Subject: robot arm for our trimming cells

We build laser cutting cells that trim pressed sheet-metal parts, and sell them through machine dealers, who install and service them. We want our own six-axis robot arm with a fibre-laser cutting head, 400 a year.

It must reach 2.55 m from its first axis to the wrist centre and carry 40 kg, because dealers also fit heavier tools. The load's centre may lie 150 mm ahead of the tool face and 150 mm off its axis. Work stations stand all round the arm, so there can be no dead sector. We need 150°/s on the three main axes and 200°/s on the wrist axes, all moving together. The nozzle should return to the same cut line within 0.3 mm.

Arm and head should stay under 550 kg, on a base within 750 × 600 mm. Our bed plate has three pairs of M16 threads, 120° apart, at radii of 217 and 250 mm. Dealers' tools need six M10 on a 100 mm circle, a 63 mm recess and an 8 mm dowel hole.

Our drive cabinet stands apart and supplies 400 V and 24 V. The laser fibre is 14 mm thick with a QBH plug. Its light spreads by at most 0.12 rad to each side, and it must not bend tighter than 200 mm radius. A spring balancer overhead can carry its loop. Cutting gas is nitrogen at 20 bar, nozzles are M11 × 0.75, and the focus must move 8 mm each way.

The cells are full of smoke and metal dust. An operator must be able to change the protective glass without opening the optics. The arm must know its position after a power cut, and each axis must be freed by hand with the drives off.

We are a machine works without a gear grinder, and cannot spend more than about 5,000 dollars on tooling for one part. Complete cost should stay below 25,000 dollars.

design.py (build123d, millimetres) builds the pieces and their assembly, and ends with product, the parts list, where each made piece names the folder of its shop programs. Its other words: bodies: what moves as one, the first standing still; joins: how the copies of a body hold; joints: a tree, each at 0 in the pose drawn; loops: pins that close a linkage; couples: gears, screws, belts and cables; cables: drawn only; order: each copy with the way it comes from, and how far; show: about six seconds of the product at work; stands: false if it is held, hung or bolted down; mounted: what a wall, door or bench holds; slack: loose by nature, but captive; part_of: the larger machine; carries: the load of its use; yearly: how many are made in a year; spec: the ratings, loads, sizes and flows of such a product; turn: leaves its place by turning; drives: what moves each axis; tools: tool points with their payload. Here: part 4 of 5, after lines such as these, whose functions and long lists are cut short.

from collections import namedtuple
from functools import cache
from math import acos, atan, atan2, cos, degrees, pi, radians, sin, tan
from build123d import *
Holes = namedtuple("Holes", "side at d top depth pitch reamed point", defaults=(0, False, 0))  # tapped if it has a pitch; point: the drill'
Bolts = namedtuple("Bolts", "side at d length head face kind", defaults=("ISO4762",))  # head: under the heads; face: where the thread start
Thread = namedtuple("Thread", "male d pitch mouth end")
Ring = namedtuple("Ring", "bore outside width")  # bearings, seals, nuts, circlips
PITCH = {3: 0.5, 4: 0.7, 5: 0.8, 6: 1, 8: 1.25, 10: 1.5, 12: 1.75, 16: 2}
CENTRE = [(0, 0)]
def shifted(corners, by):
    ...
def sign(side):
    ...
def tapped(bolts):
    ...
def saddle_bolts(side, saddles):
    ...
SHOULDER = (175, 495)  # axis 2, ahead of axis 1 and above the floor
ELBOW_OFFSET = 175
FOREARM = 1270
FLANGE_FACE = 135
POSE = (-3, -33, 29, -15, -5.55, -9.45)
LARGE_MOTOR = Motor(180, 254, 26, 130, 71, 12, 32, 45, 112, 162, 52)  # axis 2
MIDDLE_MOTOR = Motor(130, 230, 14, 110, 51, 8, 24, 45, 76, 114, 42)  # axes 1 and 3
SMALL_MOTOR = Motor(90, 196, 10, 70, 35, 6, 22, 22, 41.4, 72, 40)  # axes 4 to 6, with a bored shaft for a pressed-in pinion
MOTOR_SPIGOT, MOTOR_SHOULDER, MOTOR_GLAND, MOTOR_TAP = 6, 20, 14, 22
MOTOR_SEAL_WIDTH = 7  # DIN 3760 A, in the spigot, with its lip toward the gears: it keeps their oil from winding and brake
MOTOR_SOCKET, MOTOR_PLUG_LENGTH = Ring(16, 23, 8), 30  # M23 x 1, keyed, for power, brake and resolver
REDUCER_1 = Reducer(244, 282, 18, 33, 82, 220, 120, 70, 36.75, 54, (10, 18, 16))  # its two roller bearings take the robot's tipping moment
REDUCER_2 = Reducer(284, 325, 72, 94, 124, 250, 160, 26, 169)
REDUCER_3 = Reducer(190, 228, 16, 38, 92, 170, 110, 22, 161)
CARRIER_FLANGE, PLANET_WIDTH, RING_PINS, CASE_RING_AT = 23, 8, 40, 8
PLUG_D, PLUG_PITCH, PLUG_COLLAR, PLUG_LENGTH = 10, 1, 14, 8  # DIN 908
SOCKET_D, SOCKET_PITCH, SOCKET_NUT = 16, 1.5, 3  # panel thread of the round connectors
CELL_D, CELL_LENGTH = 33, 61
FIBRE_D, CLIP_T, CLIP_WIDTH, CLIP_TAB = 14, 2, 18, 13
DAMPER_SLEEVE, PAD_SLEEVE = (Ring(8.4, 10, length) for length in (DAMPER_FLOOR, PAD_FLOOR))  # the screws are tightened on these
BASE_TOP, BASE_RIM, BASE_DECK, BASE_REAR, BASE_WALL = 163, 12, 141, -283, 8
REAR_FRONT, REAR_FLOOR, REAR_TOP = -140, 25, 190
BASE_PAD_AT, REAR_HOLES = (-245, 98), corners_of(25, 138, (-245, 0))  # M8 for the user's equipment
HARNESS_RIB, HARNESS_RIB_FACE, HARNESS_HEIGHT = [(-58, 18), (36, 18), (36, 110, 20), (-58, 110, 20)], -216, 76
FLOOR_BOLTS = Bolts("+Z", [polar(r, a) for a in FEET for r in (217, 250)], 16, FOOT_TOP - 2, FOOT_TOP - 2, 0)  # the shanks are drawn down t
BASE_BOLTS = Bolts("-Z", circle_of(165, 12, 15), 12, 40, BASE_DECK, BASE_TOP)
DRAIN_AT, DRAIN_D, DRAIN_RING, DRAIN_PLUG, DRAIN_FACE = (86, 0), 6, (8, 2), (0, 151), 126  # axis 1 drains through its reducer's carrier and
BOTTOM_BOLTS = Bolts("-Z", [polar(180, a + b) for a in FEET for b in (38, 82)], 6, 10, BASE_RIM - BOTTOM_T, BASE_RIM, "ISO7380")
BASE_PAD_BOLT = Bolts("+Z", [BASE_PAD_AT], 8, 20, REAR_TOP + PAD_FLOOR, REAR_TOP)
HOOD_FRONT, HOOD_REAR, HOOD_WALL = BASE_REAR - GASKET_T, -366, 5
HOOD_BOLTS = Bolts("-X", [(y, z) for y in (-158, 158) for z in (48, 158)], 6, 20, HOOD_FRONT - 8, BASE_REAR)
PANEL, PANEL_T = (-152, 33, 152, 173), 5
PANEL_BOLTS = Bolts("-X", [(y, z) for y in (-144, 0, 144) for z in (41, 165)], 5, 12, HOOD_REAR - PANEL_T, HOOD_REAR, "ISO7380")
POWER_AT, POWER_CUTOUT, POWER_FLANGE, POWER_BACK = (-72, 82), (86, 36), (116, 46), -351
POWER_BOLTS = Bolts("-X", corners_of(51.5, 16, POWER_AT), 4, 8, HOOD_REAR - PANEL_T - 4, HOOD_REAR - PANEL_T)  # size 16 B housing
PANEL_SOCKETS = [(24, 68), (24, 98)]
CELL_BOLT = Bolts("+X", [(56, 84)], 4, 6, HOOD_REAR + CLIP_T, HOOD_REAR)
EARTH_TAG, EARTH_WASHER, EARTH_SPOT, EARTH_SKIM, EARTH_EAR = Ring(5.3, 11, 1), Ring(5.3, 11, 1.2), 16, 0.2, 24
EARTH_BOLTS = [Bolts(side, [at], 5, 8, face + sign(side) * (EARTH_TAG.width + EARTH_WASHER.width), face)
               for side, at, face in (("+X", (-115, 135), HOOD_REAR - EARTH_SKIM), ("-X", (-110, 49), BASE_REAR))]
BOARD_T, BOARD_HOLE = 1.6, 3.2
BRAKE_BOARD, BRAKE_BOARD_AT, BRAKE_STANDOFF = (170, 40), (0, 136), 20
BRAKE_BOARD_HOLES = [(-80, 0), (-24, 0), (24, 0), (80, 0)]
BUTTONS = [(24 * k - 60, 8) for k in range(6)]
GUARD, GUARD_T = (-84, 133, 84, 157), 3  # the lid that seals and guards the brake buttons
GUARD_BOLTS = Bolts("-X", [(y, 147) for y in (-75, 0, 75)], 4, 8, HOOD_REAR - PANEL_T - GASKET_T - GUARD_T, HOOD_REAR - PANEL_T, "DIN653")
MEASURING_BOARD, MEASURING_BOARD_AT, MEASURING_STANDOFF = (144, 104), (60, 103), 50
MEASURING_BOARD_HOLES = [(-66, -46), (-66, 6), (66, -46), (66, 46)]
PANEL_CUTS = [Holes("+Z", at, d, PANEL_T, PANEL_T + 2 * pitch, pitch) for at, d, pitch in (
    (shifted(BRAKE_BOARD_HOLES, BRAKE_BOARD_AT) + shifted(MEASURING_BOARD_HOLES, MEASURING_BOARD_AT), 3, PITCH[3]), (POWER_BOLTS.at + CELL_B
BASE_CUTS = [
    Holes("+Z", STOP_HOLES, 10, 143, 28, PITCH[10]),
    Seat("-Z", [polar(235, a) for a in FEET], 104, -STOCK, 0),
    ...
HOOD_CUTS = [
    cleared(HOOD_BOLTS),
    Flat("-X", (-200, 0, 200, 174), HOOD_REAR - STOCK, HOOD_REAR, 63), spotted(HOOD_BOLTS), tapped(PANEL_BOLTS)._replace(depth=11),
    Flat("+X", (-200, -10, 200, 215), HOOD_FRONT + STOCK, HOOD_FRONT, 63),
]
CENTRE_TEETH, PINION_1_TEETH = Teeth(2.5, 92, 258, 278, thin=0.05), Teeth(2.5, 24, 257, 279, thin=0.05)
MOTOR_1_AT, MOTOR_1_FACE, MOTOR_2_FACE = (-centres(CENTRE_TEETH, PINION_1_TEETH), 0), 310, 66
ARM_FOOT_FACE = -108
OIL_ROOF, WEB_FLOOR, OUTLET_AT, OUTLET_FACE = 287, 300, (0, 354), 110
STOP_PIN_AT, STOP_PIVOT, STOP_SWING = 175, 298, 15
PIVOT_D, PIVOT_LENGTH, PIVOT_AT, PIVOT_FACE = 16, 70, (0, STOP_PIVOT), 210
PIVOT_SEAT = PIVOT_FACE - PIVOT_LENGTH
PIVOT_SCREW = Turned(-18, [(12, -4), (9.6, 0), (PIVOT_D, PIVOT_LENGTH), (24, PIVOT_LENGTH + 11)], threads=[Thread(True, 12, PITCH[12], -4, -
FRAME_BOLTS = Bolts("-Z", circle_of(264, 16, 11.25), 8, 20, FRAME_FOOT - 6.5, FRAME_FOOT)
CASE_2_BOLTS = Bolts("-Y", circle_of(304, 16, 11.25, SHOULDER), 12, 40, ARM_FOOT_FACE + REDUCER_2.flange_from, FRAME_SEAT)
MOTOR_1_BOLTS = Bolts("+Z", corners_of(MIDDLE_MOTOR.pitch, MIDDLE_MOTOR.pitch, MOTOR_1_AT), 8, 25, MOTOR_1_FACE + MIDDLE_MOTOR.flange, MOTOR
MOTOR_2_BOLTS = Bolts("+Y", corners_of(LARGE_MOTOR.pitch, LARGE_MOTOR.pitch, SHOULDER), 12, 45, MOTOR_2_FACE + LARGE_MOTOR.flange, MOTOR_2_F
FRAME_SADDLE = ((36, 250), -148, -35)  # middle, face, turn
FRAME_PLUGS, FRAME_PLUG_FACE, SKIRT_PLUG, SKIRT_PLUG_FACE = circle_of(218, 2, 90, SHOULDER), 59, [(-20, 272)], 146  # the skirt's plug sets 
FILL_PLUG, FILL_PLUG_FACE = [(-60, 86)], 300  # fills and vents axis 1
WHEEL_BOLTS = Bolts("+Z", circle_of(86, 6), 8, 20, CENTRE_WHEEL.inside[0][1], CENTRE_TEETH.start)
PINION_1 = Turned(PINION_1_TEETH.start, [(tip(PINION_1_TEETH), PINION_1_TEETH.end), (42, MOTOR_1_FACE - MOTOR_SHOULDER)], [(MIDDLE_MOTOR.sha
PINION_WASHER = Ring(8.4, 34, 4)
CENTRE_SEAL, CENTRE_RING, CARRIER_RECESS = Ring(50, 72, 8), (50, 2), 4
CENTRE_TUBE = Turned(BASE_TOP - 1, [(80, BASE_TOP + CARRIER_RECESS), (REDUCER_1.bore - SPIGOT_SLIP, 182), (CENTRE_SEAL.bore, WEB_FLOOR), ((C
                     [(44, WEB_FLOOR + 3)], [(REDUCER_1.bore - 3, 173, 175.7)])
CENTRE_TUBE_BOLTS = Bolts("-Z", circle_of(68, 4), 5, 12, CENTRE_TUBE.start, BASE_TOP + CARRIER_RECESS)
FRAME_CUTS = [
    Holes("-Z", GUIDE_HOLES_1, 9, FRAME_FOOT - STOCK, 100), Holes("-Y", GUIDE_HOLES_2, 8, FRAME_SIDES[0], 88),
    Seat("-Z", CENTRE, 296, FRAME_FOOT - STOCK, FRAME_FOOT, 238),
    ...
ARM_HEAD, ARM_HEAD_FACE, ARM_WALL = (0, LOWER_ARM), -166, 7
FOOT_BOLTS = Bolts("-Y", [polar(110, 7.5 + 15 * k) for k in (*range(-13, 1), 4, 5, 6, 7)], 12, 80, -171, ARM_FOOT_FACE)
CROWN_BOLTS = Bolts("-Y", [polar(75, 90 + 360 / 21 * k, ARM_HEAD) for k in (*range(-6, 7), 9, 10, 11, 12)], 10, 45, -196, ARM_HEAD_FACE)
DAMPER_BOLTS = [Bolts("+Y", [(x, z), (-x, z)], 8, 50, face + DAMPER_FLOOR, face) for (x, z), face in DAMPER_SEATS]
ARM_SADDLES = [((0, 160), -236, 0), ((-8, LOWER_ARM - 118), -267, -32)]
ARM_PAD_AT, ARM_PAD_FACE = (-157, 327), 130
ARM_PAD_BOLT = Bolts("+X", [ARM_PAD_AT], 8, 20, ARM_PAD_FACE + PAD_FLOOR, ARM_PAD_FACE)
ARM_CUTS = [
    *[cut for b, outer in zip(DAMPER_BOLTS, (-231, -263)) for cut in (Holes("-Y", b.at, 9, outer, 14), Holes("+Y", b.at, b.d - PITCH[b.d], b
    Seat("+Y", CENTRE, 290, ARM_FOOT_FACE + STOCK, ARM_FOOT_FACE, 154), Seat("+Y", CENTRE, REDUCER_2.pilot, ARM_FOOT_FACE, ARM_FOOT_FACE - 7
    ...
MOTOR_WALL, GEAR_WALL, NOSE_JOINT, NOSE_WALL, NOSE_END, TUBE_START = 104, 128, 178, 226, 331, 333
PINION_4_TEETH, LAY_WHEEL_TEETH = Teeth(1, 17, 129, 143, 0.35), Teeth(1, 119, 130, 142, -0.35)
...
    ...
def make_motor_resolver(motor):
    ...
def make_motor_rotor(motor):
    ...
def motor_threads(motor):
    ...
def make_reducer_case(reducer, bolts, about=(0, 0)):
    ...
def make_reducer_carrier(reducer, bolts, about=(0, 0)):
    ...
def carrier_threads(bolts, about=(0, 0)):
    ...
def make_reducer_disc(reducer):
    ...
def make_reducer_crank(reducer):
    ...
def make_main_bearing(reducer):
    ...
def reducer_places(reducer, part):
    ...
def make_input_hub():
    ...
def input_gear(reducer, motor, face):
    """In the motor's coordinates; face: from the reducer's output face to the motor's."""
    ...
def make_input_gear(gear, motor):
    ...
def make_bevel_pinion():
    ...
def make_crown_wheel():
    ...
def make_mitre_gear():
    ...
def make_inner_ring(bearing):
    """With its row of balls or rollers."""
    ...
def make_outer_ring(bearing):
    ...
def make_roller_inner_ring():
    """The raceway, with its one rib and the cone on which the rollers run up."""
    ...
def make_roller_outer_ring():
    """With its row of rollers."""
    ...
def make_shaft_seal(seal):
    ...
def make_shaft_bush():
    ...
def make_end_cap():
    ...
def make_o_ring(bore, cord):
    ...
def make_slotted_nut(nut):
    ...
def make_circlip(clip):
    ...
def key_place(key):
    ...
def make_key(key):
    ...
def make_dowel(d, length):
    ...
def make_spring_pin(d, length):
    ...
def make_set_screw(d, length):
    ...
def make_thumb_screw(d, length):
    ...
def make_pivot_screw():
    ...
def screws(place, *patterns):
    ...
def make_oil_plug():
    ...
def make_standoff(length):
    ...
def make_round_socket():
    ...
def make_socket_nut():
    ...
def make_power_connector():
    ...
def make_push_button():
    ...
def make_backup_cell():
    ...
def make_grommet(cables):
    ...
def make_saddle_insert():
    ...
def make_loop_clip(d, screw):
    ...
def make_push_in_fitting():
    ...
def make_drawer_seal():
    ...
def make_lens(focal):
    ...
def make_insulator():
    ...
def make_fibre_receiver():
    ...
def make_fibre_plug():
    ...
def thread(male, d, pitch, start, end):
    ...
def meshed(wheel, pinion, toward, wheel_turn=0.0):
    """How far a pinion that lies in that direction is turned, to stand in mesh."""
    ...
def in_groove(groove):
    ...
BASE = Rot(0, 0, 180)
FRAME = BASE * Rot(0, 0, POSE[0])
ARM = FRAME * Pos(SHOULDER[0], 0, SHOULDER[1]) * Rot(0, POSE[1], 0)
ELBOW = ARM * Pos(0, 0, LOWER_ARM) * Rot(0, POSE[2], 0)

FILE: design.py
GEARBOX = ELBOW * Pos(0, 0, ELBOW_OFFSET)
TUBE = GEARBOX * Rot(POSE[3], 0, 0)
WRIST = TUBE * Pos(FOREARM, 0, 0)
TILT = WRIST * Rot(0, POSE[4], 0)
TOOL = TILT * Rot(POSE[5], 0, 0)
CUTTER = TOOL * Pos(FLANGE_FACE + BEAM_OFFSET, 0, -HEAD_MOUNT)
ALONG = facing("+X")
CASE_1, CARRIER_1 = FRAME * Pos(0, 0, BASE_TOP), BASE * Pos(0, 0, BASE_TOP)
CASE_2, CARRIER_2 = FRAME * facing("+Y", ARM_FOOT_FACE, SHOULDER), ARM * facing("+Y", ARM_FOOT_FACE)
CASE_3, CARRIER_3 = ELBOW * facing("+Y", ARM_HEAD_FACE), ARM * facing("+Y", ARM_HEAD_FACE, ARM_HEAD)
MOTOR_1, MOTOR_2, MOTOR_3 = FRAME * facing("+Z", MOTOR_1_FACE, MOTOR_1_AT, 90), FRAME * facing("+Y", MOTOR_2_FACE, SHOULDER, 180), ELBOW * facing("+Y", MOTOR_3_FACE, turn=-90)
SMALL_MOTORS = [GEARBOX * facing("-X", MOTOR_WALL, at, turn) for at, turn in zip(WRIST_MOTORS, (90, 90, 180))]
MOTOR_PLUGS = [place * socket_place(motor) for place, motor in zip((MOTOR_1, MOTOR_2, MOTOR_3, *SMALL_MOTORS), (MIDDLE_MOTOR, LARGE_MOTOR, MIDDLE_MOTOR, *[SMALL_MOTOR] * 3))]
MOTOR_SEAL_PLACE = facing("-Z", MOTOR_SEAL_WIDTH - MOTOR_SPIGOT)
INPUT_2, INPUT_3 = input_gear(REDUCER_2, LARGE_MOTOR, MOTOR_2_FACE - ARM_FOOT_FACE), input_gear(REDUCER_3, MIDDLE_MOTOR, MOTOR_3_FACE - ARM_HEAD_FACE)
PINION_1_PLACE = FRAME * facing("+Z", 0, MOTOR_1_AT, meshed(CENTRE_TEETH, PINION_1_TEETH, 180))
LAY_TURN = meshed(WHEEL_4_TEETH, LAYSHAFT_TEETH, LAY_ANGLE, POSE[3])
LAY = GEARBOX * facing("+X", 0, LAY_AT, LAY_TURN)
PINION_TURNS = [meshed(LAY_WHEEL_TEETH, PINION_4_TEETH, MOTOR_ANGLES[0], LAY_TURN), *(meshed(WHEEL_5_TEETH, PINION_5_TEETH, a, POSE[3]) for a in MOTOR_ANGLES[1:])]
PINIONS = [GEARBOX * facing("+X", 0, at, turn) for at, turn in zip(WRIST_MOTORS, PINION_TURNS)]
CHEEKS = [WRIST * facing("-X", 0, at, turn) for at, turn in zip(CHEEK_SHAFTS, (180 - 360 / CHEEK_TEETH.count, 0))]
CHEEK_BEARINGS = [place * Pos(0, 0, z) for place in CHEEKS for z in (PINION_SHOULDER, PINION_SLEEVE.outside[0][1])]
MITRE_PITCH = 360 / MITRE.count
IDLER_TURN = min(((k + 0.5) * 360 / CROWN_WHEEL.count for k in range(CROWN_WHEEL.count)), key=lambda a: abs((a - POSE[4] - POSE[5]) % MITRE_PITCH - MITRE_PITCH / 2))
IDLER = WRIST * facing("+Y", turn=IDLER_TURN)
GEAR_SIDE, TRUNNION = WRIST * facing("-Y"), TILT * facing("-Y")
SPINDLE_BEARINGS = [GEARBOX * facing("+X", x) for x in (NOSE_WALL, SPINDLE_COLLAR - SPINDLE_BEARING.width)]
OUTER_BEARINGS = [TUBE * facing("+X", x) for x in (SPINDLE_START, OUTER_SHOULDER)]
INNER_BEARINGS = [TUBE * facing("+X", x) for x in (INNER_SHAFT.start, FOREARM + WRIST_WALL)]
LAY_BEARINGS = [LAY * Pos(0, 0, x) for x in (LAYSHAFT.start, NOSE_WALL)]
DRAWER_PLACES = [CUTTER * facing("-Z", z + DRAWER_SLOT[1]) for z in DRAWERS]
CELL_CLIP = BASE * facing("+X", HOOD_REAR, CELL_BOLT.at[0])
SADDLES = [(FRAME, "-Y", FRAME_SADDLE), *((ARM, "-Y", s) for s in ARM_SADDLES), (GEARBOX, "-X", BRACKET_SADDLE)]
SADDLE_PLACES = [place * facing(side, face, at, -turn if side == "-X" else turn) for place, side, (at, face, turn) in SADDLES]
GROMMET_PLACES = [BASE * facing("-X", HARNESS_RIB_FACE, (0, HARNESS_HEIGHT)), FRAME * facing("+Y", OUTLET_FACE, OUTLET_AT)]
BOARD_BOLTS = [Bolts("+X", shifted(holes, at), 3, 6, HOOD_REAR + post + BOARD_T, HOOD_REAR + post)
               for holes, at, post in ((BRAKE_BOARD_HOLES, BRAKE_BOARD_AT, BRAKE_STANDOFF), (MEASURING_BOARD_HOLES, MEASURING_BOARD_AT, MEASURING_STANDOFF))]
PINION_BOLT = Bolts("-Z", CENTRE, 8, 25, PINION_1.start - PINION_WASHER.width, MOTOR_1_FACE - MIDDLE_MOTOR.reach)
INPUT_BOLTS = [Bolts("-Z", CENTRE, 8, 30, gear.start, -MIDDLE_MOTOR.reach) for gear in (INPUT_2, INPUT_3)]
MOTOR_RINGS = {m: (m.pilot - 4, 2) for m in (LARGE_MOTOR, MIDDLE_MOTOR, SMALL_MOTOR)}
CASE_RINGS = {r: (r.body - 6, 3) for r in (REDUCER_1, REDUCER_2, REDUCER_3)}

if __name__ == "__main__":
    saddle, damper, pad, drawer, cheek_gear, pinion_sleeve = make_saddle(), make_damper(), make_cable_pad(), make_window_drawer(), make_cheek_gear(), make_pinion_sleeve()
    keeper_plate, crown_shim = make_keeper_plate(), make_crown_shim()
    assembly = Compound(children=[
        BASE * make_base(),  # Base-1
        *screws(BASE, FLOOR_BOLTS),  # Floor screw
        *screws(BASE, BASE_BOLTS),  # Base screw
        BASE * Pos(0, 0, BOTTOM_BOLTS.head) * make_bottom_plate(),  # Bottom plate-1
        *screws(BASE, BOTTOM_BOLTS),  # Bottom screw
        BASE * facing("+X", HOOD_FRONT) * make_base_gasket(),  # Base gasket-1
        BASE * make_base_cover(),  # Base cover-1
        *screws(BASE, HOOD_BOLTS),  # Base cover screw
        BASE * facing("+X", HOOD_REAR - PANEL_T) * make_connector_plate(),  # Connector plate-1
        *screws(BASE, PANEL_BOLTS),  # Plate screw
        BASE * facing("-X", HOOD_REAR - PANEL_T, POWER_AT) * make_power_connector(),  # Power connector-1
        *screws(BASE, POWER_BOLTS),  # Connector screw
        *[BASE * facing("-X", HOOD_REAR - PANEL_T, at) * make_round_socket() for at in PANEL_SOCKETS],  # Signal socket
        *[BASE * facing("+X", HOOD_REAR, at) * make_socket_nut() for at in PANEL_SOCKETS],  # Socket nut
        *[BASE * facing(b.side, b.face, b.at[0]) * make_ring(EARTH_TAG) for b in EARTH_BOLTS],  # Earth terminal
        *[BASE * facing(b.side, b.face, b.at[0]) * Pos(0, 0, EARTH_TAG.width) * make_ring(EARTH_WASHER) for b in EARTH_BOLTS],  # Earth washer
        *screws(BASE, *EARTH_BOLTS),  # Earth screw
        CELL_CLIP * facing("+Y", 0, (CELL_D / 2 + CLIP_TAB, CELL_D / 2 + CLIP_T)) * make_backup_cell(),  # Backup cell-1
        CELL_CLIP * make_loop_clip(CELL_D, CELL_BOLT.d),  # Cell clip-1
        *screws(BASE, CELL_BOLT),  # Cell screw
        *[BASE * facing("+X", HOOD_REAR, at) * make_standoff(BRAKE_STANDOFF) for at in BOARD_BOLTS[0].at],  # Short standoff
        *[BASE * facing("+X", HOOD_REAR, at) * make_standoff(MEASURING_STANDOFF) for at in BOARD_BOLTS[1].at],  # Long standoff
        BASE * facing("+X", BOARD_BOLTS[0].face, BRAKE_BOARD_AT) * make_brake_release_board(),  # Brake release board-1
        *[BASE * facing("-X", BOARD_BOLTS[0].face, at) * make_push_button() for at in shifted(BUTTONS, BRAKE_BOARD_AT)],  # Brake button
        BASE * facing("+X", GUARD_BOLTS.head + GUARD_T) * make_guard_gasket(),  # Guard gasket-1
        BASE * facing("+X", GUARD_BOLTS.head) * make_button_guard(),  # Button guard-1
        *[BASE * facing("-X", GUARD_BOLTS.head, at) * make_thumb_screw(GUARD_BOLTS.d, GUARD_BOLTS.length) for at in GUARD_BOLTS.at],  # Guard screw
        BASE * facing("+X", BOARD_BOLTS[1].face, MEASURING_BOARD_AT) * make_measuring_board(),  # Measuring board-1
        *screws(BASE, *BOARD_BOLTS),  # Board screw
        *[place * make_grommet(4) for place in GROMMET_PLACES],  # Harness grommet
        BASE * facing("+Z", REAR_TOP, BASE_PAD_AT) * pad,  # Cable pad-1
        BASE * facing("+Z", REAR_TOP, BASE_PAD_AT) * make_ring(PAD_SLEEVE),  # Pad sleeve-1
        *screws(BASE, BASE_PAD_BOLT),  # Pad screw
        *[place * saddle for place in SADDLE_PLACES],  # Saddle
        *[place * make_saddle_insert() for place in SADDLE_PLACES],  # Saddle insert
        *[screw for place, side, seat in SADDLES for screw in screws(place, *saddle_bolts(side, [seat]))],  # Saddle screw

        CASE_1 * make_reducer_case(REDUCER_1, FRAME_BOLTS),  # Reducer 1 case-1
        CARRIER_1 * make_reducer_carrier(REDUCER_1, BASE_BOLTS),  # Reducer 1 carrier-1
        *[CARRIER_1 * at * make_reducer_disc(REDUCER_1) for at in reducer_places(REDUCER_1, "discs")],  # Reducer 1 disc
        *[CARRIER_1 * at * make_reducer_crank(REDUCER_1) for at in reducer_places(REDUCER_1, "cranks")],  # Reducer 1 crank
        *[CARRIER_1 * at * make_main_bearing(REDUCER_1) for at in reducer_places(REDUCER_1, "bearings")],  # Reducer 1 bearing
        CASE_1 * make_input_hub(),  # Reducer 1 input-1
        CASE_1 * Pos(0, 0, REDUCER_1.flange_to + CASE_RING_AT) * make_o_ring(*CASE_RINGS[REDUCER_1]),  # Case ring 1-1
        BASE * make_centre_tube(),  # Centre tube-1
        BASE * make_tube_liner(),  # Tube liner-1
        BASE * Pos(*DRAIN_AT, BASE_TOP - 0.4 * DRAIN_RING[1]) * make_o_ring(*DRAIN_RING),  # Drain ring-1
        BASE * in_groove(CENTRE_TUBE.grooves[0]) * make_o_ring(*CENTRE_RING),  # Centre ring-1
        *screws(BASE, CENTRE_TUBE_BOLTS),  # Centre tube screw
        FRAME * facing("-Z", OIL_ROOF + CENTRE_SEAL.width) * make_shaft_seal(CENTRE_SEAL),  # Centre seal-1
        FRAME * make_centre_wheel(),  # Centre wheel-1
        *screws(FRAME, WHEEL_BOLTS),  # Wheel screw
        FRAME * make_frame(),  # Frame-1
        *screws(FRAME, FRAME_BOLTS),  # Frame screw
        FRAME * Pos(STOP_PIN_AT, 0, 0) * make_stop_pin(),  # Stop pin-1
        FRAME * facing("+X", PIVOT_SEAT, PIVOT_AT) * make_pivot_screw(),  # Pivot screw-1

        *[FRAME * facing("+Y", FRAME_PLUG_FACE, at) * make_oil_plug() for at in FRAME_PLUGS],  # Oil plug
        *[FRAME * facing("+Y", SKIRT_PLUG_FACE, at) * make_oil_plug() for at in SKIRT_PLUG],  # Oil plug
        *[place * make_motor_housing(MIDDLE_MOTOR) for place in (MOTOR_1, MOTOR_3)],  # Middle motor housing
        *[place * make_motor_cover(MIDDLE_MOTOR) for place in (MOTOR_1, MOTOR_3)],  # Middle motor cover
        *[place * make_motor_winding(MIDDLE_MOTOR) for place in (MOTOR_1, MOTOR_3)],  # Middle motor stator
        *[place * make_motor_brake(MIDDLE_MOTOR) for place in (MOTOR_1, MOTOR_3)],  # Middle motor brake
        *[place * make_motor_resolver(MIDDLE_MOTOR) for place in (MOTOR_1, MOTOR_3)],  # Middle motor resolver
        *[place * at * make_ring(motor_bearing(MIDDLE_MOTOR)) for place in (MOTOR_1, MOTOR_3) for at in motor_bearing_places(MIDDLE_MOTOR)],  # Middle motor bearing
        *[place * MOTOR_SEAL_PLACE * make_shaft_seal(motor_seal(MIDDLE_MOTOR)) for place in (MOTOR_1, MOTOR_3)],  # Middle motor seal
        *[place * make_motor_rotor(MIDDLE_MOTOR) for place in (PINION_1_PLACE * Pos(0, 0, MOTOR_1_FACE), MOTOR_3)],  # Middle motor rotor
        *[place * Pos(0, 0, -MOTOR_SPIGOT / 2) * make_o_ring(*MOTOR_RINGS[MIDDLE_MOTOR]) for place in (MOTOR_1, MOTOR_3)],  # Middle spigot ring
        PINION_1_PLACE * make_axis_1_pinion(),  # Axis 1 pinion-1
        PINION_1_PLACE * Pos(0, 0, PINION_BOLT.head) * make_ring(PINION_WASHER),  # Pinion washer-1
        *screws(PINION_1_PLACE, PINION_BOLT),  # Pinion screw

        CASE_2 * make_reducer_case(REDUCER_2, CASE_2_BOLTS, SHOULDER),  # Reducer 2 case-1
        CARRIER_2 * make_reducer_carrier(REDUCER_2, FOOT_BOLTS),  # Reducer 2 carrier-1
        *[CARRIER_2 * at * make_reducer_disc(REDUCER_2) for at in reducer_places(REDUCER_2, "discs")],  # Reducer 2 disc
        *[CARRIER_2 * at * make_reducer_crank(REDUCER_2) for at in reducer_places(REDUCER_2, "cranks")],  # Reducer 2 crank
        *[CARRIER_2 * at * make_main_bearing(REDUCER_2) for at in reducer_places(REDUCER_2, "bearings")],  # Reducer 2 bearing
        MOTOR_2 * make_input_gear(INPUT_2, LARGE_MOTOR),  # Reducer 2 input-1
        *screws(MOTOR_2, INPUT_BOLTS[0]),  # Input screw
        CASE_2 * Pos(0, 0, REDUCER_2.flange_to + CASE_RING_AT) * make_o_ring(*CASE_RINGS[REDUCER_2]),  # Case ring 2-1
        *screws(FRAME, CASE_2_BOLTS),  # Shoulder screw
        MOTOR_2 * make_motor_housing(LARGE_MOTOR),  # Large motor housing-1
        MOTOR_2 * make_motor_cover(LARGE_MOTOR),  # Large motor cover-1
        MOTOR_2 * make_motor_winding(LARGE_MOTOR),  # Large motor stator-1
        MOTOR_2 * make_motor_brake(LARGE_MOTOR),  # Large motor brake-1
        MOTOR_2 * make_motor_resolver(LARGE_MOTOR),  # Large motor resolver-1
        *[MOTOR_2 * at * make_ring(motor_bearing(LARGE_MOTOR)) for at in motor_bearing_places(LARGE_MOTOR)],  # Large motor bearing
        MOTOR_2 * MOTOR_SEAL_PLACE * make_shaft_seal(motor_seal(LARGE_MOTOR)),  # Large motor seal-1
        MOTOR_2 * make_motor_rotor(LARGE_MOTOR),  # Large motor rotor-1
        MOTOR_2 * Pos(0, 0, -MOTOR_SPIGOT / 2) * make_o_ring(*MOTOR_RINGS[LARGE_MOTOR]),  # Large spigot ring-1
        *screws(FRAME, MOTOR_1_BOLTS),  # Motor 1 screw
        *screws(FRAME, MOTOR_2_BOLTS),  # Motor 2 screw
        ARM * make_lower_arm(),  # Lower arm-1
        *screws(ARM, FOOT_BOLTS),  # Arm foot screw
        *screws(ARM, CROWN_BOLTS),  # Arm head screw
        *[ARM * facing("+Y", b.face, at, turn) * damper for b in DAMPER_BOLTS for at, turn in zip(b.at, (0, 180))],  # Damper
        *[ARM * facing("+Y", b.face, at) * make_ring(DAMPER_SLEEVE) for b in DAMPER_BOLTS for at in b.at],  # Damper sleeve
        *screws(ARM, *DAMPER_BOLTS),  # Damper screw
        ARM * facing("+X", ARM_PAD_FACE, ARM_PAD_AT) * pad,  # Cable pad-2
        ARM * facing("+X", ARM_PAD_FACE, ARM_PAD_AT) * make_ring(PAD_SLEEVE),  # Pad sleeve-2
        *screws(ARM, ARM_PAD_BOLT),  # Pad screw

        CASE_3 * make_reducer_case(REDUCER_3, CASE_3_BOLTS),  # Reducer 3 case-1
        CARRIER_3 * make_reducer_carrier(REDUCER_3, CROWN_BOLTS, ARM_HEAD),  # Reducer 3 carrier-1
        *[CARRIER_3 * at * make_reducer_disc(REDUCER_3) for at in reducer_places(REDUCER_3, "discs")],  # Reducer 3 disc
        *[CARRIER_3 * at * make_reducer_crank(REDUCER_3) for at in reducer_places(REDUCER_3, "cranks")],  # Reducer 3 crank
        *[CARRIER_3 * at * make_main_bearing(REDUCER_3) for at in reducer_places(REDUCER_3, "bearings")],  # Reducer 3 bearing
        MOTOR_3 * make_input_gear(INPUT_3, MIDDLE_MOTOR),  # Reducer 3 input-1
        *screws(MOTOR_3, INPUT_BOLTS[1]),  # Input screw
        CASE_3 * Pos(0, 0, REDUCER_3.flange_to + CASE_RING_AT) * make_o_ring(*CASE_RINGS[REDUCER_3]),  # Case ring 3-1
        *screws(ELBOW, CASE_3_BOLTS),  # Elbow screw
        *screws(ELBOW, MOTOR_3_BOLTS),  # Motor 3 screw
        ELBOW * make_elbow_housing(),  # Elbow housing-1
        ELBOW * make_elbow_cover(),  # Elbow cover-1
        *screws(ELBOW * LID_SLANT, LID_BOLTS[0]),  # Elbow cover screw
        *screws(ELBOW, LID_BOLTS[1]),  # Elbow cover screw
        *[place * facing("-Y", face, at, turn) * make_loop_clip(FIBRE_D, 8) for place, (at, face, turn) in zip((ARM, ARM, ELBOW), FIBRE_CLIPS)],  # Fibre clip
        *screws(ARM, *CLIP_BOLTS[:2]),  # Clip screw
        *screws(ELBOW, CLIP_BOLTS[2]),  # Clip screw
        ELBOW * facing("+X", GLAND_FACE) * make_gland_plate(),  # Gland plate-1
        *screws(ELBOW, GLAND_BOLTS),  # Gland screw
        ELBOW * facing("+X", GLAND_BOLTS.head, GLAND_AT) * make_grommet(2),  # Elbow grommet-1
        ELBOW * make_breakout(),  # Harness breakout-1
        *screws(ELBOW, BREAKOUT_BOLTS),  # Breakout screw
        *[place * make_motor_plug() for place in MOTOR_PLUGS],  # Motor plug
        *[ELBOW * facing("+X", GLAND_BOLTS.head, at) * make_round_socket() for at in USER_SOCKETS],  # Signal socket

        *[place * make_motor_housing(SMALL_MOTOR) for place in SMALL_MOTORS],  # Small motor housing
        *[place * make_motor_cover(SMALL_MOTOR) for place in SMALL_MOTORS],  # Small motor cover
        *[place * make_motor_winding(SMALL_MOTOR) for place in SMALL_MOTORS],  # Small motor stator
        *[place * make_motor_brake(SMALL_MOTOR) for place in SMALL_MOTORS],  # Small motor brake
        *[place * make_motor_resolver(SMALL_MOTOR) for place in SMALL_MOTORS],  # Small motor resolver
        *[place * at * make_ring(motor_bearing(SMALL_MOTOR)) for place in SMALL_MOTORS for at in motor_bearing_places(SMALL_MOTOR)],  # Small motor bearing
        *[place * MOTOR_SEAL_PLACE * make_shaft_seal(motor_seal(SMALL_MOTOR)) for place in SMALL_MOTORS],  # Small motor seal
        *[place * facing("-Z", MOTOR_WALL) * make_motor_rotor(SMALL_MOTOR) for place in PINIONS],  # Small motor rotor
        *[place * Pos(0, 0, -MOTOR_SPIGOT / 2) * make_o_ring(*MOTOR_RINGS[SMALL_MOTOR]) for place in SMALL_MOTORS],  # Small spigot ring
        *screws(GEARBOX, WRIST_MOTOR_BOLTS),  # Wrist motor screw
        PINIONS[0] * make_axis_4_pinion(),  # Axis 4 pinion-1
        PINIONS[1] * make_axis_5_pinion(),  # Axis 5 pinion-1
        PINIONS[2] * make_axis_6_pinion(),  # Axis 6 pinion-1
        *[place * facing("+X", -SMALL_MOTOR.shaft / 2, (0, PINION_PIN_AT)) * make_spring_pin(PINION_PIN, SMALL_MOTOR.shaft) for place in PINIONS],  # Cross pin
        GEARBOX * make_gearbox_nose(),  # Gearbox nose-1
        *screws(GEARBOX, NOSE_BOLTS),  # Nose screw
        *[GEARBOX * facing("+X", NOSE_JOINT - GUIDE_SUNK, at) * make_dowel(6, GUIDE_DOWEL) for at in NOSE_DOWELS],  # Guide dowel
        *[GEARBOX * facing("+X", NOSE_PLUG_FACE, at) * make_oil_plug() for at in NOSE_PLUGS],  # Oil plug
        GEARBOX * facing("+X", BRACKET_FACE) * make_harness_bracket(),  # Harness bracket-1
        *screws(GEARBOX, BRACKET_BOLTS),  # Bracket screw
        LAY * make_layshaft(),  # Layshaft-1
        LAY * make_lay_wheel(),  # Lay wheel-1
        LAY * key_place(LAY_KEY) * make_key(LAY_KEY),  # Lay key-1
        LAY_BEARINGS[0] * make_inner_ring(LAY_BEARING),  # Lay bearing inner-1
        LAY_BEARINGS[0] * make_outer_ring(LAY_BEARING),  # Lay bearing outer-1
        LAY_BEARINGS[1] * make_roller_inner_ring(),  # Lay roller bearing inner-1
        LAY_BEARINGS[1] * make_roller_outer_ring(),  # Lay roller bearing outer-1
        *[place * make_inner_ring(SPINDLE_BEARING) for place in SPINDLE_BEARINGS],  # Forearm bearing inner
        *[place * make_outer_ring(SPINDLE_BEARING) for place in SPINDLE_BEARINGS],  # Forearm bearing outer
        GEARBOX * facing("-X", NOSE_END) * make_shaft_seal(SPINDLE_SEAL),  # Forearm seal-1
        TUBE * ALONG * make_forearm_spindle(),  # Forearm spindle-1
        TUBE * ALONG * make_forearm_spacer(),  # Forearm spacer-1
        TUBE * ALONG * make_axis_4_wheel(),  # Axis 4 wheel-1
        TUBE * ALONG * key_place(SPINDLE_KEY) * make_key(SPINDLE_KEY),  # Spindle key-1
        TUBE * facing("-X", WHEEL_4.start) * make_slotted_nut(SPINDLE_NUT),  # Spindle nut-1
        TUBE * make_forearm_tube(),  # Forearm tube-1
        *screws(TUBE, TUBE_BOLTS),  # Tube screw
        TUBE * ALONG * make_outer_shaft(),  # Outer shaft-1
        *[TUBE * facing(side, floor) * make_shaft_bush() for side, floor in zip(("-X", "+X"), BUSH_FLOORS)],  # Shaft bush
        TUBE * facing("+X", SHAFT_KEEPER_FACE) * make_shaft_keeper(),  # Shaft keeper-1
        *screws(TUBE, SHAFT_KEEPER_BOLTS),  # Shaft keeper screw
        TUBE * ALONG * make_inner_shaft(),  # Inner shaft-1
        TUBE * ALONG * make_axis_5_wheel(),  # Axis 5 wheel-1
        TUBE * ALONG * make_axis_6_wheel(),  # Axis 6 wheel-1
        WRIST * ALONG * make_outer_shaft_gear(),  # Outer shaft gear-1
        WRIST * ALONG * make_inner_shaft_gear(),  # Inner shaft gear-1
        *[TUBE * ALONG * key_place(key) * make_key(key) for key in SHAFT_5_KEYS],  # Shaft key
        *[TUBE * ALONG * key_place(key) * make_key(key) for key in SHAFT_6_KEYS],  # Inner shaft key
        *[place * key_place(CHEEK_KEY) * make_key(CHEEK_KEY) for place in CHEEKS],  # Cheek key
        *[TUBE * facing("+X", start + 0.05) * make_circlip(CLIP_30) for _, start, _ in OUTER_SHAFT.grooves],  # Outer shaft circlip
        TUBE * facing("+X", INNER_SHAFT.grooves[0][1] + 0.05) * make_circlip(CLIP_15),  # Inner shaft circlip-1
        TUBE * facing("+X", OUTER_START) * make_shaft_seal(INNER_SEAL),  # Inner shaft seal-1
        *[TUBE * facing(side, floor) * make_shaft_seal(OUTER_SEAL) for side, floor in (("-X", REAR_SEAL_FLOOR), ("+X", FRONT_SEAL_FLOOR))],  # Outer shaft seal
        INNER_BEARINGS[1] * Pos(0, 0, INNER_BEARING.width) * make_ring(SHAFT_SPRING),  # Wave washer-1
        *[place * make_inner_ring(OUTER_BEARING) for place in OUTER_BEARINGS],  # Outer shaft bearing inner
        *[place * make_outer_ring(OUTER_BEARING) for place in OUTER_BEARINGS],  # Outer shaft bearing outer
        *[place * make_inner_ring(INNER_BEARING) for place in INNER_BEARINGS],  # Inner shaft bearing inner
        *[place * make_outer_ring(INNER_BEARING) for place in INNER_BEARINGS],  # Inner shaft bearing outer

        *[TUBE * facing("+X", TUBE_END - GUIDE_SUNK, at) * make_dowel(6, GUIDE_DOWEL) for at in WRIST_DOWELS],  # Guide dowel
        WRIST * make_wrist_housing(),  # Wrist housing-1
        *screws(WRIST, WRIST_BOLTS),  # Wrist screw
        *screws(WRIST, CORNER_BOLTS),  # Wrist corner screw
        *[WRIST * facing("+Y", WRIST_PAD_FACE - 1, at) * make_oil_plug() for at in WRIST_PLUGS],  # Oil plug
        *[place * make_oil_plug() for place in (FRAME * facing("+Z", FILL_PLUG_FACE, FILL_PLUG[0]), BASE * facing("+X", DRAIN_FACE, DRAIN_PLUG))],  # Oil plug
        *[ELBOW * facing(side, face, at) * make_oil_plug() for side, at, face in ELBOW_PLUGS],  # Oil plug
        GEARBOX * facing("+X", NOSE_BOLTS.head, JACK_PLUG) * make_oil_plug(),  # Oil plug-12
        *[place * make_bevel_pinion() for place in CHEEKS],  # Bevel pinion
        *[place * pinion_sleeve for place in CHEEKS],  # Pinion sleeve
        *[place * make_inner_ring(PINION_BEARING) for place in CHEEK_BEARINGS],  # Pinion bearing inner
        *[place * make_outer_ring(PINION_BEARING) for place in CHEEK_BEARINGS],  # Pinion bearing outer
        CHEEKS[0] * facing("-Z", CHEEK_END) * cheek_gear,  # Cheek gear-1
        CHEEKS[1] * facing("+Z", CHEEK_AT) * cheek_gear,  # Cheek gear-2
        *[place * Pos(0, 0, CHEEK_END) * make_slotted_nut(PINION_NUT) for place in CHEEKS],  # Pinion nut
        *[place * Pos(0, 0, CHEEK_AT) * make_ring(PINION_SHIM) for place in CHEEKS],  # Pinion shim
        *[WRIST * facing("-X", WRIST_WALL, at) * keeper_plate for at in CHEEK_SHAFTS],  # Keeper plate
        *screws(WRIST, KEEPER_BOLTS),  # Keeper screw
        *[WRIST * facing(side, sign(side) * SLOT) * make_shaft_seal(TILT_SEAL) for side in ("-Y", "+Y")],  # Tilt seal
        GEAR_SIDE * make_wrist_cover(),  # Wrist cover-1
        GEAR_SIDE * in_groove(WRIST_COVER.grooves[0]) * make_o_ring(*COVER_RING),  # Cover ring-1
        *screws(WRIST, COVER_BOLTS),  # Wrist cover screw
        GEAR_SIDE * make_bearing_cap(),  # Bearing cap-1
        GEAR_SIDE * Pos(0, 0, WRIST_COVER.threads[0].mouth + 0.4 * CAP_RING[1]) * make_o_ring(*CAP_RING),  # Cap ring-1
        WRIST * facing("+Y") * make_support_cap(),  # Support cap-1
        TILT * facing("+Y") * make_tilting_body(),  # Tilting body-1
        *[place * Pos(0, 0, CHEEK_OFFSET) * make_crown_wheel() for place in (TRUNNION, IDLER)],  # Crown wheel
        *[place * Pos(0, 0, CROWN_SEAT) * crown_shim for place in (TRUNNION, IDLER)],  # Crown shim
        *screws(TRUNNION, RIM_BOLTS),  # Crown screw
        *screws(IDLER, RIM_BOLTS),  # Crown screw
        TRUNNION * Pos(0, 0, TILT_BEARING_AT) * make_inner_ring(TILT_BEARING),  # Tilt bearing inner-1
        TRUNNION * Pos(0, 0, TILT_BEARING_AT) * make_outer_ring(TILT_BEARING),  # Tilt bearing outer-1
        TRUNNION * Pos(0, 0, TILT_CLIP_AT) * make_circlip(CLIP_60),  # Tilt circlip-1
        IDLER * make_idler_shaft(),  # Idler shaft-1
        IDLER * Pos(0, 0, IDLER_BEARING_AT) * make_inner_ring(IDLER_BEARING),  # Idler bearing inner-1
        IDLER * Pos(0, 0, IDLER_BEARING_AT) * make_outer_ring(IDLER_BEARING),  # Idler bearing outer-1
        IDLER * Pos(0, 0, HUB_BEARING_AT) * make_inner_ring(SUPPORT_BEARING),  # Support bearing inner-1
        IDLER * Pos(0, 0, HUB_BEARING_AT) * make_outer_ring(SUPPORT_BEARING),  # Support bearing outer-1
        IDLER * facing("-Z", MITRE_FRONT - 0.05) * make_circlip(CLIP_20),  # Idler circlip-1
        *[place * make_mitre_gear() for place in (IDLER, TOOL * facing("-X"))],  # Mitre gear
        *[place * make_ring(MITRE_SHIM) for place in (IDLER * Pos(0, 0, MITRE_BACK), TOOL * facing("-X", -MITRE_SHOULDER))],  # Mitre shim
        TOOL * facing("-X", -MITRE_BACK) * make_ring(SPINDLE_SHIM),  # Spindle shim-1
        TOOL * ALONG * make_flange_spindle(),  # Flange spindle-1
        TOOL * facing("+X", FRONT_BEARING_AT) * make_inner_ring(FRONT_BEARING),  # Front bearing inner-1
        TOOL * facing("+X", FRONT_BEARING_AT) * make_outer_ring(FRONT_BEARING),  # Front bearing outer-1
        TOOL * facing("-X", -REAR_BEARING_AT) * make_inner_ring(REAR_BEARING),  # Rear bearing inner-1
        TOOL * facing("-X", -REAR_BEARING_AT) * make_outer_ring(REAR_BEARING),  # Rear bearing outer-1
        TOOL * facing("-X", -FLANGE_NUT_AT) * make_slotted_nut(FLANGE_NUT),  # Flange nut-1
        TILT * facing("-X", FLANGE_SEAL_AT + FLANGE_SEAL.width) * make_shaft_seal(FLANGE_SEAL),  # Flange seal-1
        TILT * facing("-X", -END_CAP_AT) * make_end_cap(),  # End cap-1
        *[TOOL * facing("+X", SPINDLE_NOSE - 8, at) * make_dowel(6, 16) for at in FLANGE_DOWELS],  # Dowel
        TOOL * ALONG * make_tool_flange(),  # Tool flange-1
        *screws(TOOL * ALONG, FLANGE_BOLT),  # Flange screw

        TOOL * ALONG * make_head_adapter(),  # Head adapter-1
        *screws(TOOL * ALONG, TOOL_BOLTS),  # Adapter screw
        TOOL * facing("+X", FLANGE_FACE - 9, TOOL_DOWEL[0]) * make_dowel(8, 20),  # Tool dowel-1
        CUTTER * make_head_barrel(),  # Head barrel-1
        *screws(CUTTER, MOUNT_BOLTS),  # Mount screw
        CUTTER * make_stop_ring(),  # Stop ring-1
        CUTTER * make_head_body(),  # Head body-1
        CUTTER * make_head_cap(),  # Head cap-1
        *screws(CUTTER, BARREL_BOLTS, CAP_BOLTS),  # Barrel screw
        CUTTER * Pos(0, 0, LENS_SEATS[0]) * make_lens(FOCUSING),  # Focusing lens-1
        CUTTER * facing("-Z", LENS_SEATS[1] + LENS_EDGE) * make_lens(COLLIMATING),  # Collimating lens-1

        *[CUTTER * Pos(0, 0, z - 0.4 * LENS_RING[1]) * make_o_ring(*LENS_RING) for z in LENS_CLAMPS],  # Lens ring
        *[place * drawer for place in DRAWER_PLACES],  # Window drawer
        *[place * Pos(0, 0, WINDOW_SEAT) * make_ring(Ring(0, WINDOW_D, WINDOW_T)) for place in DRAWER_PLACES],  # Protective window
        *[place * Pos(0, 0, WINDOW_SEAT + WINDOW_T) * make_ring(WINDOW_RING) for place in DRAWER_PLACES],  # Window ring
        *[place * make_drawer_seal() for place in DRAWER_PLACES],  # Drawer seal
        *[screw for place in DRAWER_PLACES for screw in screws(place, DRAWER_BOLTS)],  # Drawer screw
        CUTTER * make_focus_ring(),  # Focus ring-1
        CUTTER * in_groove(FIBRE_SOCKET.grooves[0]) * make_o_ring(*SOCKET_RING),  # Socket ring-1
        CUTTER * make_fibre_receiver(),  # Fibre receiver-1
        CUTTER * make_fibre_socket(),  # Fibre socket-1
        CUTTER * make_fibre_plug(),  # Fibre plug-1
        *screws(CUTTER, FIBRE_BOLT),  # Fibre screw
        CUTTER * make_centring_plate(),  # Centring plate-1
        *screws(CUTTER, PLATE_BOLTS),  # Centring plate screw
        *screws(CUTTER, *CENTRING_BOLTS),  # Centring screw
        *[CUTTER * facing(b.side, b.head, b.at[0]) * make_set_screw(b.d, b.length) for b in SET_BOLTS],  # Set screw
        CUTTER * make_sensor_cone(),  # Sensor cone-1
        CUTTER * Pos(0, 0, BODY_FOOT - 0.4 * CONE_RING[1]) * make_o_ring(*CONE_RING),  # Cone ring-1
        CUTTER * Pos(0, 0, SENSOR_CONE.start + 0.4 * TIP_RING[1]) * make_o_ring(*TIP_RING),  # Tip ring-1
        CUTTER * make_insulator(),  # Insulator-1
        CUTTER * make_lock_ring(),  # Lock ring-1
        CUTTER * make_nozzle(),  # Nozzle-1
        *[CUTTER * facing(side, face, at) * make_push_in_fitting() for side, face, at in (("-Y", -BODY_SIDE, GAS_PORT), ("-Y", -BODY_SIDE, WATER_PORTS), ("-X", -BODY_FRONT, WATER_PORTS))],  # Hose fitting
        CUTTER * facing("+Z", BODY_TOP, SENSOR_PORT) * make_round_socket(),  # Signal socket
    ])


# ================================================================ the product
ORANGE, BLACK = "#ee5426 paint", "black anodised"
IRON, CAST_ALLOY, ALLOY, GEAR_STEEL, SHAFT_STEEL, SHEET, PLATE = "ductile iron", "aluminium A356", "aluminium 6061-T6", "case-hardening steel 16MnCr5", "alloy steel 42CrMo4", "steel DC01", "mild steel S235"


def made(name, material, finish, cuts=(), turned=None, slanted=()):
    threads = [thread(False, c.d, c.pitch, *((place * Pos(point(c.side, c.top - sign(c.side) * deep, p))).position for deep in (0, c.depth)))
               for place, c in [*((Pos(), c) for c in cuts), *slanted] if isinstance(c, Holes) and c.pitch for p in c.at]
    return {name: {"folder": name.lower().replace(" ", "_"), "material": material, "finish": finish, "threads": threads + axial_threads(turned.threads if turned else ())}}


def axial_threads(threads):
    return [thread(t.male, t.d, t.pitch, (0, 0, t.mouth), (0, 0, t.end)) for t in threads]


def bought(name, title, material, finish, grams, threads=()):
    return {name: {"bought": title, "material": material, "finish": finish, "grams": grams, "threads": list(threads)}}


def bought_motor(name, motor, title, finish, grams):
    parts = (("housing", "aluminium", finish), ("cover", "aluminium", finish), ("stator", "steel", "copper"), ("brake", "steel", "blackened steel"), ("resolver", "steel", "zinc steel"), ("bearing", "bearing steel", "ground steel"), ("rotor", "steel", "ground steel"),
             ("seal", "rubber FKM", "black rubber"))
    return {k: v for (part, material, look), g in zip(parts, grams) for k, v in bought(f"{name} {part}", title, material, look, g, motor_threads(motor).get(part, ())).items()}


def bought_reducer(name, title, grams, threads):
    parts = (("case", ORANGE), ("carrier", "steel"), ("disc", "ground steel"), ("crank", "blackened steel"), ("bearing", "ground steel"), ("input", "blackened steel"))
    return {k: v for (part, look), g in zip(parts, grams) for k, v in bought(f"{name} {part}", title, "steel", look, g, threads.get(part, ())).items()}


def bought_bearing(name, title, grams, inner_share=0.5):
    return {k: v for ring, share in (("inner", inner_share), ("outer", 1 - inner_share)) for k, v in bought(f"{name} {ring}", title, "bearing steel", "ground steel", grams * share).items()}


def bought_nut(name, nut, pitch, grams):
    return bought(name, f"slotted lock nut DIN 981 M{nut.bore} x {pitch}", "steel", "blackened steel", grams, axial_threads([Thread(False, nut.bore, pitch, 0, nut.width)]))


SCREWS = {
    "Floor screw": [FLOOR_BOLTS], "Base screw": [BASE_BOLTS], "Bottom screw": [BOTTOM_BOLTS], "Base cover screw": [HOOD_BOLTS], "Plate screw": [PANEL_BOLTS], "Connector screw": [POWER_BOLTS],
    "Earth screw": EARTH_BOLTS, "Cell screw": [CELL_BOLT], "Board screw": BOARD_BOLTS, "Pad screw": [BASE_PAD_BOLT, ARM_PAD_BOLT], "Saddle screw": saddle_bolts("+X", [s[2] for s in SADDLES]), "Wheel screw": [WHEEL_BOLTS],
    "Frame screw": [FRAME_BOLTS], "Centre tube screw": [CENTRE_TUBE_BOLTS], "Pinion screw": [PINION_BOLT], "Input screw": INPUT_BOLTS, "Shoulder screw": [CASE_2_BOLTS], "Motor 1 screw": [MOTOR_1_BOLTS],
    "Motor 2 screw": [MOTOR_2_BOLTS], "Arm foot screw": [FOOT_BOLTS], "Arm head screw": [CROWN_BOLTS], "Damper screw": DAMPER_BOLTS, "Elbow screw": [CASE_3_BOLTS], "Motor 3 screw": [MOTOR_3_BOLTS],
    "Elbow cover screw": LID_BOLTS, "Clip screw": CLIP_BOLTS, "Gland screw": [GLAND_BOLTS], "Wrist motor screw": [WRIST_MOTOR_BOLTS], "Nose screw": [NOSE_BOLTS], "Bracket screw": [BRACKET_BOLTS], "Tube screw": [TUBE_BOLTS],
    "Breakout screw": [BREAKOUT_BOLTS], "Wrist screw": [WRIST_BOLTS], "Wrist corner screw": [CORNER_BOLTS], "Keeper screw": [KEEPER_BOLTS], "Shaft keeper screw": [SHAFT_KEEPER_BOLTS], "Wrist cover screw": [COVER_BOLTS], "Crown screw": [RIM_BOLTS] * 2, "Flange screw": [FLANGE_BOLT], "Adapter screw": [TOOL_BOLTS],
    "Mount screw": [MOUNT_BOLTS], "Barrel screw": [BARREL_BOLTS, CAP_BOLTS], "Drawer screw": [DRAWER_BOLTS] * 2, "Fibre screw": [FIBRE_BOLT], "Centring plate screw": [PLATE_BOLTS], "Centring screw": CENTRING_BOLTS, "Set screw": SET_BOLTS,
}
PAINTED_OVER = ("Base cover screw", "Frame screw", "Shoulder screw", "Motor 1 screw", "Motor 2 screw", "Arm foot screw", "Arm head screw", "Elbow screw", "Elbow cover screw", "Gland screw", "Nose screw", "Wrist screw", "Wrist corner screw", "Wrist cover screw")
HEAD_SCREWS = ("Mount screw", "Barrel screw", "Drawer screw", "Centring plate screw")
O_RINGS = {
    "Large spigot ring": MOTOR_RINGS[LARGE_MOTOR], "Middle spigot ring": MOTOR_RINGS[MIDDLE_MOTOR], "Small spigot ring": MOTOR_RINGS[SMALL_MOTOR], "Case ring 1": CASE_RINGS[REDUCER_1],
    "Case ring 2": CASE_RINGS[REDUCER_2], "Case ring 3": CASE_RINGS[REDUCER_3], "Cover ring": COVER_RING, "Lens ring": LENS_RING, "Socket ring": SOCKET_RING, "Cone ring": CONE_RING,
    "Centre ring": CENTRE_RING, "Drain ring": DRAIN_RING, "Cap ring": CAP_RING, "Tip ring": TIP_RING,
}
PIECES = [
    made("Base", IRON, ORANGE, BASE_CUTS), made("Base cover", CAST_ALLOY, ORANGE, HOOD_CUTS), made("Frame", IRON, ORANGE, FRAME_CUTS), made("Lower arm", IRON, ORANGE, ARM_CUTS),
    made("Elbow housing", CAST_ALLOY, ORANGE, ELBOW_CUTS, slanted=[(LID_SLANT, tapped(LID_BOLTS[0]))]), made("Elbow cover", CAST_ALLOY, ORANGE), made("Gearbox nose", CAST_ALLOY, ORANGE, NOSE_CUTS), made("Forearm tube", CAST_ALLOY, ORANGE, TUBE_CUTS),
    made("Wrist housing", IRON, ORANGE, WRIST_CUTS), made("Tilting body", IRON, ORANGE, TILT_CUTS), made("Wrist cover", ALLOY, ORANGE, turned=WRIST_COVER), made("Bearing cap", ALLOY, ORANGE, turned=BEARING_CAP),
    made("Support cap", ALLOY, ORANGE), made("Stop pin", "steel C45", "zinc steel"), made("Pinion sleeve", "steel C45", "steel"), made("Centre tube", "steel C45", "steel"),
    *[made(name, GEAR_STEEL, "steel") for name in ("Centre wheel", "Axis 1 pinion", "Axis 4 pinion", "Axis 5 pinion", "Axis 6 pinion", "Layshaft", "Lay wheel", "Axis 4 wheel", "Axis 5 wheel", "Axis 6 wheel", "Outer shaft gear", "Inner shaft gear", "Cheek gear")],
    made("Forearm spindle", SHAFT_STEEL, "steel", turned=FOREARM_SPINDLE), made("Outer shaft", SHAFT_STEEL, "steel"), made("Inner shaft", SHAFT_STEEL, "steel"), made("Idler shaft", SHAFT_STEEL, "steel", IDLER_CUTS),
    made("Flange spindle", SHAFT_STEEL, "steel", FLANGE_SPINDLE_CUTS, FLANGE_SPINDLE), made("Tool flange", SHAFT_STEEL, "nickel", TOOL_FLANGE_CUTS),
    made("Bottom plate", SHEET, "zinc steel"), made("Connector plate", PLATE, ORANGE, PANEL_CUTS), made("Harness bracket", PLATE, "zinc steel", BRACKET_CUTS), made("Saddle", SHEET, "zinc steel"),
    made("Gland plate", "aluminium 5052-H32", ORANGE, GLAND_CUTS), made("Base gasket", "rubber NBR", "black rubber"),
    made("Damper", "TPU", "#ece6d6 plastic"), made("Cable pad", "rubber NBR", "black rubber"), made("Brake release board", "FR4", "green plastic"), made("Measuring board", "FR4", "green plastic"),
    made("Head adapter", ALLOY, BLACK, ADAPTER_CUTS), made("Head barrel", ALLOY, BLACK, BARREL_CUTS), made("Stop ring", ALLOY, "aluminium"), made("Head body", ALLOY, BLACK, BODY_CUTS),
    made("Head cap", ALLOY, BLACK, turned=HEAD_CAP), made("Window drawer", ALLOY, BLACK), made("Fibre socket", "stainless steel 303", "stainless steel", FIBRE_SOCKET_CUTS, FIBRE_SOCKET),
    made("Centring plate", ALLOY, BLACK, CENTRING_CUTS), made("Sensor cone", ALLOY, BLACK, turned=SENSOR_CONE), made("Lock ring", ALLOY, BLACK, turned=LOCK_RING), made("Nozzle", "copper", "blackened steel", turned=NOZZLE),
    made("Focus ring", ALLOY, BLACK, turned=FOCUS_RING), made("Keeper plate", SHAFT_STEEL, "steel"), made("Crown shim", "stainless spring steel 301", "stainless steel"), made("Tube liner", "acetal (POM)", "white plastic"),
    made("Button guard", PLATE, "zinc steel"), made("Guard gasket", "rubber NBR", "black rubber"), made("Forearm spacer", "steel C45", "steel"), made("Shaft keeper", PLATE, "steel"),
    bought_motor("Large motor", LARGE_MOTOR, "AC servo motor 180 mm, 400 V 6.6 kW at 4500 rpm, 5500 rpm at most, 26 N m at stall, 70 N m peak, with resolver, 24 V brake and shaft seal", ORANGE, (7500, 750, 7600, 3200, 220, 500, 4900, 13)),
    bought_motor("Middle motor", MIDDLE_MOTOR, "AC servo motor 130 mm, 400 V 3.5 kW at 4500 rpm, 5500 rpm at most, 11 N m at stall, 30 N m peak, with resolver, 24 V brake and shaft seal", ORANGE, (3500, 420, 3700, 1600, 220, 150, 2300, 9)),
    bought_motor("Small motor", SMALL_MOTOR, "AC servo motor 90 mm, 400 V 1.3 kW at 4000 rpm, 5000 rpm at most, 3.8 N m at stall, 10 N m peak, with resolver, 24 V brake and shaft seal", "black paint", (1350, 230, 1500, 620, 200, 60, 1150, 8)),
    bought_reducer("Reducer 1", "hollow cycloidal reducer 282 mm, 36.75:1, 1300 N m, with seal, drain hole and angular roller main bearings for 7000 N m of tilt, 14100 N m at an emergency stop", (8000, 9000, 2150, 450, 1300, 1050),
                   {"carrier": carrier_threads(BASE_BOLTS) + [thread(False, 5, PITCH[5], (*p, CARRIER_RECESS), (*p, CARRIER_RECESS + 10)) for p in CENTRE_TUBE_BOLTS.at],
                    "input": [thread(False, 8, PITCH[8], (*p, WHEEL_BOLTS.face - BASE_TOP), (*p, WHEEL_BOLTS.face - BASE_TOP - 12)) for p in WHEEL_BOLTS.at]}),
    bought_reducer("Reducer 2", "cycloidal reducer 325 mm, 169:1, 3700 N m, with main bearings and seal", (17000, 16000, 7500, 1100, 700, 280), {"carrier": carrier_threads(FOOT_BOLTS)}),
    bought_reducer("Reducer 3", "cycloidal reducer 228 mm, 161:1, 1500 N m, with main bearings and seal", (6500, 7200, 2100, 380, 450, 200), {"carrier": carrier_threads(CROWN_BOLTS, ARM_HEAD)}),
    *[bought(name, "bevel gear set module 2.5, 11:54, case-hardened and lapped", "steel", "blackened steel", grams, threads)
      for name, grams, threads in (("Bevel pinion", 435, axial_threads(BEVEL_SHANK.threads)), ("Crown wheel", 1010, ()))],
    bought("Mitre gear", f"mitre gear module {MITRE.module}, {MITRE.count} teeth, face {MITRE.face}, hexagon bore {MITRE_FLATS}, case-hardened and lapped", "steel", "blackened steel", 310),
    bought_bearing("Forearm bearing", "tapered roller bearing 32016 X, P5, 80 x 125 x 29", 1270), bought_bearing("Lay bearing", "ball bearing 6003, 17 x 35 x 10", 40),
    bought_bearing("Lay roller bearing", "cylindrical roller bearing NJ 203 E C3, 17 x 40 x 12", 70, inner_share=0.2),
    bought_bearing("Outer shaft bearing", "ball bearing 6006 C4, 30 x 55 x 13", 120), bought_bearing("Inner shaft bearing", "ball bearing 6001, 12 x 28 x 8", 22),
    bought_bearing("Pinion bearing", "tapered roller bearing 32004 X, P5, 20 x 42 x 15", 98), bought_bearing("Tilt bearing", "crossed roller bearing 60 x 90 x 13", 300),
    bought_bearing("Idler bearing", "double row ball bearing 3205, 25 x 52 x 20.6", 180), bought_bearing("Support bearing", "ball bearing 16010, 50 x 80 x 10", 180),
    bought_bearing("Front bearing", "tapered roller bearing 32907, P5, 35 x 55 x 14", 122), bought_bearing("Rear bearing", "tapered roller bearing 32904, P5, 20 x 37 x 12", 56),
    *[bought(name, f"rotary shaft seal {s.bore} x {s.outside} x {s.width}, type A, FKM", "rubber FKM", "black rubber", grams) for name, s, grams in (("Centre seal", CENTRE_SEAL, 28), ("Forearm seal", SPINDLE_SEAL, 70), ("Tilt seal", TILT_SEAL, 46), ("Flange seal", FLANGE_SEAL, 14),
      ("Outer shaft seal", OUTER_SEAL, 13), ("Inner shaft seal", INNER_SEAL, 1.5))],
    bought("End cap", f"sealing end cap {END_CAP.outside} x {END_CAP.width}, NBR", "rubber NBR", "black rubber", 10), bought("Window ring", "spring-energised PTFE face seal 31 x 37.3, 2.8 high when free, 25 bar", "PTFE", "white plastic", 1.8),
    bought("Drawer seal", "frame of open-cell sponge rubber, NBR, 88 x 27.8, 4 thick when free", "rubber NBR", "black rubber", 1),
    bought("Shaft bush", f"wrapped bronze bush {SHAFT_BUSH.bore} x {SHAFT_BUSH.outside} x {SHAFT_BUSH.width}, ISO 3547, CuSn8, with grease pockets", "phosphor bronze", "bronze", 11),
    bought("Wave washer", "wave spring washer 22 x 27.5 for a ball bearing, 3 high when free, 60 N", "spring steel", "blackened steel", 0.8),
    *[bought(name, f"shim ring {s.bore:.0f} x {s.outside:.0f} x {s.width}, steel, ground to size", "steel", "steel", grams) for name, s, grams in (("Pinion shim", PINION_SHIM, 1.4), ("Spindle shim", SPINDLE_SHIM, 4.8), ("Mitre shim", MITRE_SHIM, 3.7))],
    bought_nut("Spindle nut", SPINDLE_NUT, 2, 290), bought_nut("Pinion nut", PINION_NUT, 1, 13), bought_nut("Flange nut", FLANGE_NUT, 1, 19),
    *[bought(name, f"feather key {k.width} x {k.height} x {k.length}, DIN 6885{form}", "steel C45", "steel", round(k.width * k.height * k.length * 0.007, 1))
      for name, k, form in (("Lay key", LAY_KEY, " form A"), ("Spindle key", SPINDLE_KEY, " form B"), ("Shaft key", SHAFT_5_KEYS[0], "-3 low form A"), ("Inner shaft key", SHAFT_6_KEYS[0], " form A"), ("Cheek key", CHEEK_KEY, " form A"))],
    *[{name: {"bought": f"shaft circlip DIN 471 {d} x {c.width}", "material": "spring steel", "finish": "blackened steel", "flexible": True}}
      for name, d, c in (("Outer shaft circlip", 30, CLIP_30), ("Inner shaft circlip", 15, CLIP_15), ("Idler circlip", 20, CLIP_20), ("Tilt circlip", 60, CLIP_60))],
    bought("Oil plug", "screw plug DIN908 M10x1, steel, hexagon socket 5", "mild steel S235", ORANGE, 7, axial_threads([Thread(True, PLUG_D, PLUG_PITCH, 0, -PLUG_LENGTH)])),
    bought("Pivot screw", "shoulder screw 16 x 70, M12, ISO 7379, 12.9", "alloy steel 12.9", "blackened steel", 160, axial_threads(PIVOT_SCREW.threads)),
    bought("Guard screw", "knurled thumb screw DIN 653 M4 x 8", "steel", "zinc steel", 6, axial_threads([Thread(True, GUARD_BOLTS.d, PITCH[GUARD_BOLTS.d], 0, -GUARD_BOLTS.length)])),

    bought("Motor plug", "hybrid servo plug M23, keyed, IP67, 630 V 30 A, 60 A peak, with brake and resolver contacts and cable gland", "zinc", "nickel", 60, axial_threads([Thread(False, MOTOR_SOCKET.outside, 1, 1 - MOTOR_SOCKET.width, 0)])),
    bought("Harness breakout", "moulded breakout of the harness, two cables to six leads", "PA6", "black plastic", 70),
    *[bought(name, f"spacer sleeve {s.bore} x {s.outside} x {s.width}, steel", "steel", "zinc steel", round(0.18 * s.width, 1)) for name, s in (("Damper sleeve", DAMPER_SLEEVE), ("Pad sleeve", PAD_SLEEVE))],
    bought("Pinion washer", "shaft end washer 8.4 x 34 x 4", "steel", "zinc steel", 26),
    *[bought(name, f"hexagon standoff M3 x {length}, male and female", "brass", "nickel", length / 5, axial_threads([Thread(True, 3, PITCH[3], 0, -PANEL_T), Thread(False, 3, PITCH[3], length, length - 7)]))
      for name, length in (("Short standoff", BRAKE_STANDOFF), ("Long standoff", MEASURING_STANDOFF))],
    bought("Power connector", "heavy-duty modular bulkhead connector size 16 B, keyed, 500 V 70 A", "aluminium", "grey paint", 220),
    bought("Signal socket", "circular connector M12, 12 pins, keyed, panel thread M16, 30 V 1.5 A", "brass", "nickel", 22, axial_threads([Thread(True, SOCKET_D, SOCKET_PITCH, 0, -8)])),
    bought("Socket nut", "flat lock nut M16 x 1.5", "brass", "nickel", 2.8, axial_threads([Thread(False, SOCKET_D, SOCKET_PITCH, 0, SOCKET_NUT)])),
    bought("Earth terminal", "ring terminal M5 for the protective earth, 4 mm2", "copper", "tin", 0.6),
    bought("Earth washer", "conical spring washer DIN 6796 for M5, 5.3 x 11 x 1.2, 1.55 high when free", "spring steel", "zinc steel", 0.7),
    bought("Brake button", "snap-action push button switch with cap, momentary changeover contact, board pins, 30 V 5 A", "PA6", "black plastic", 4),
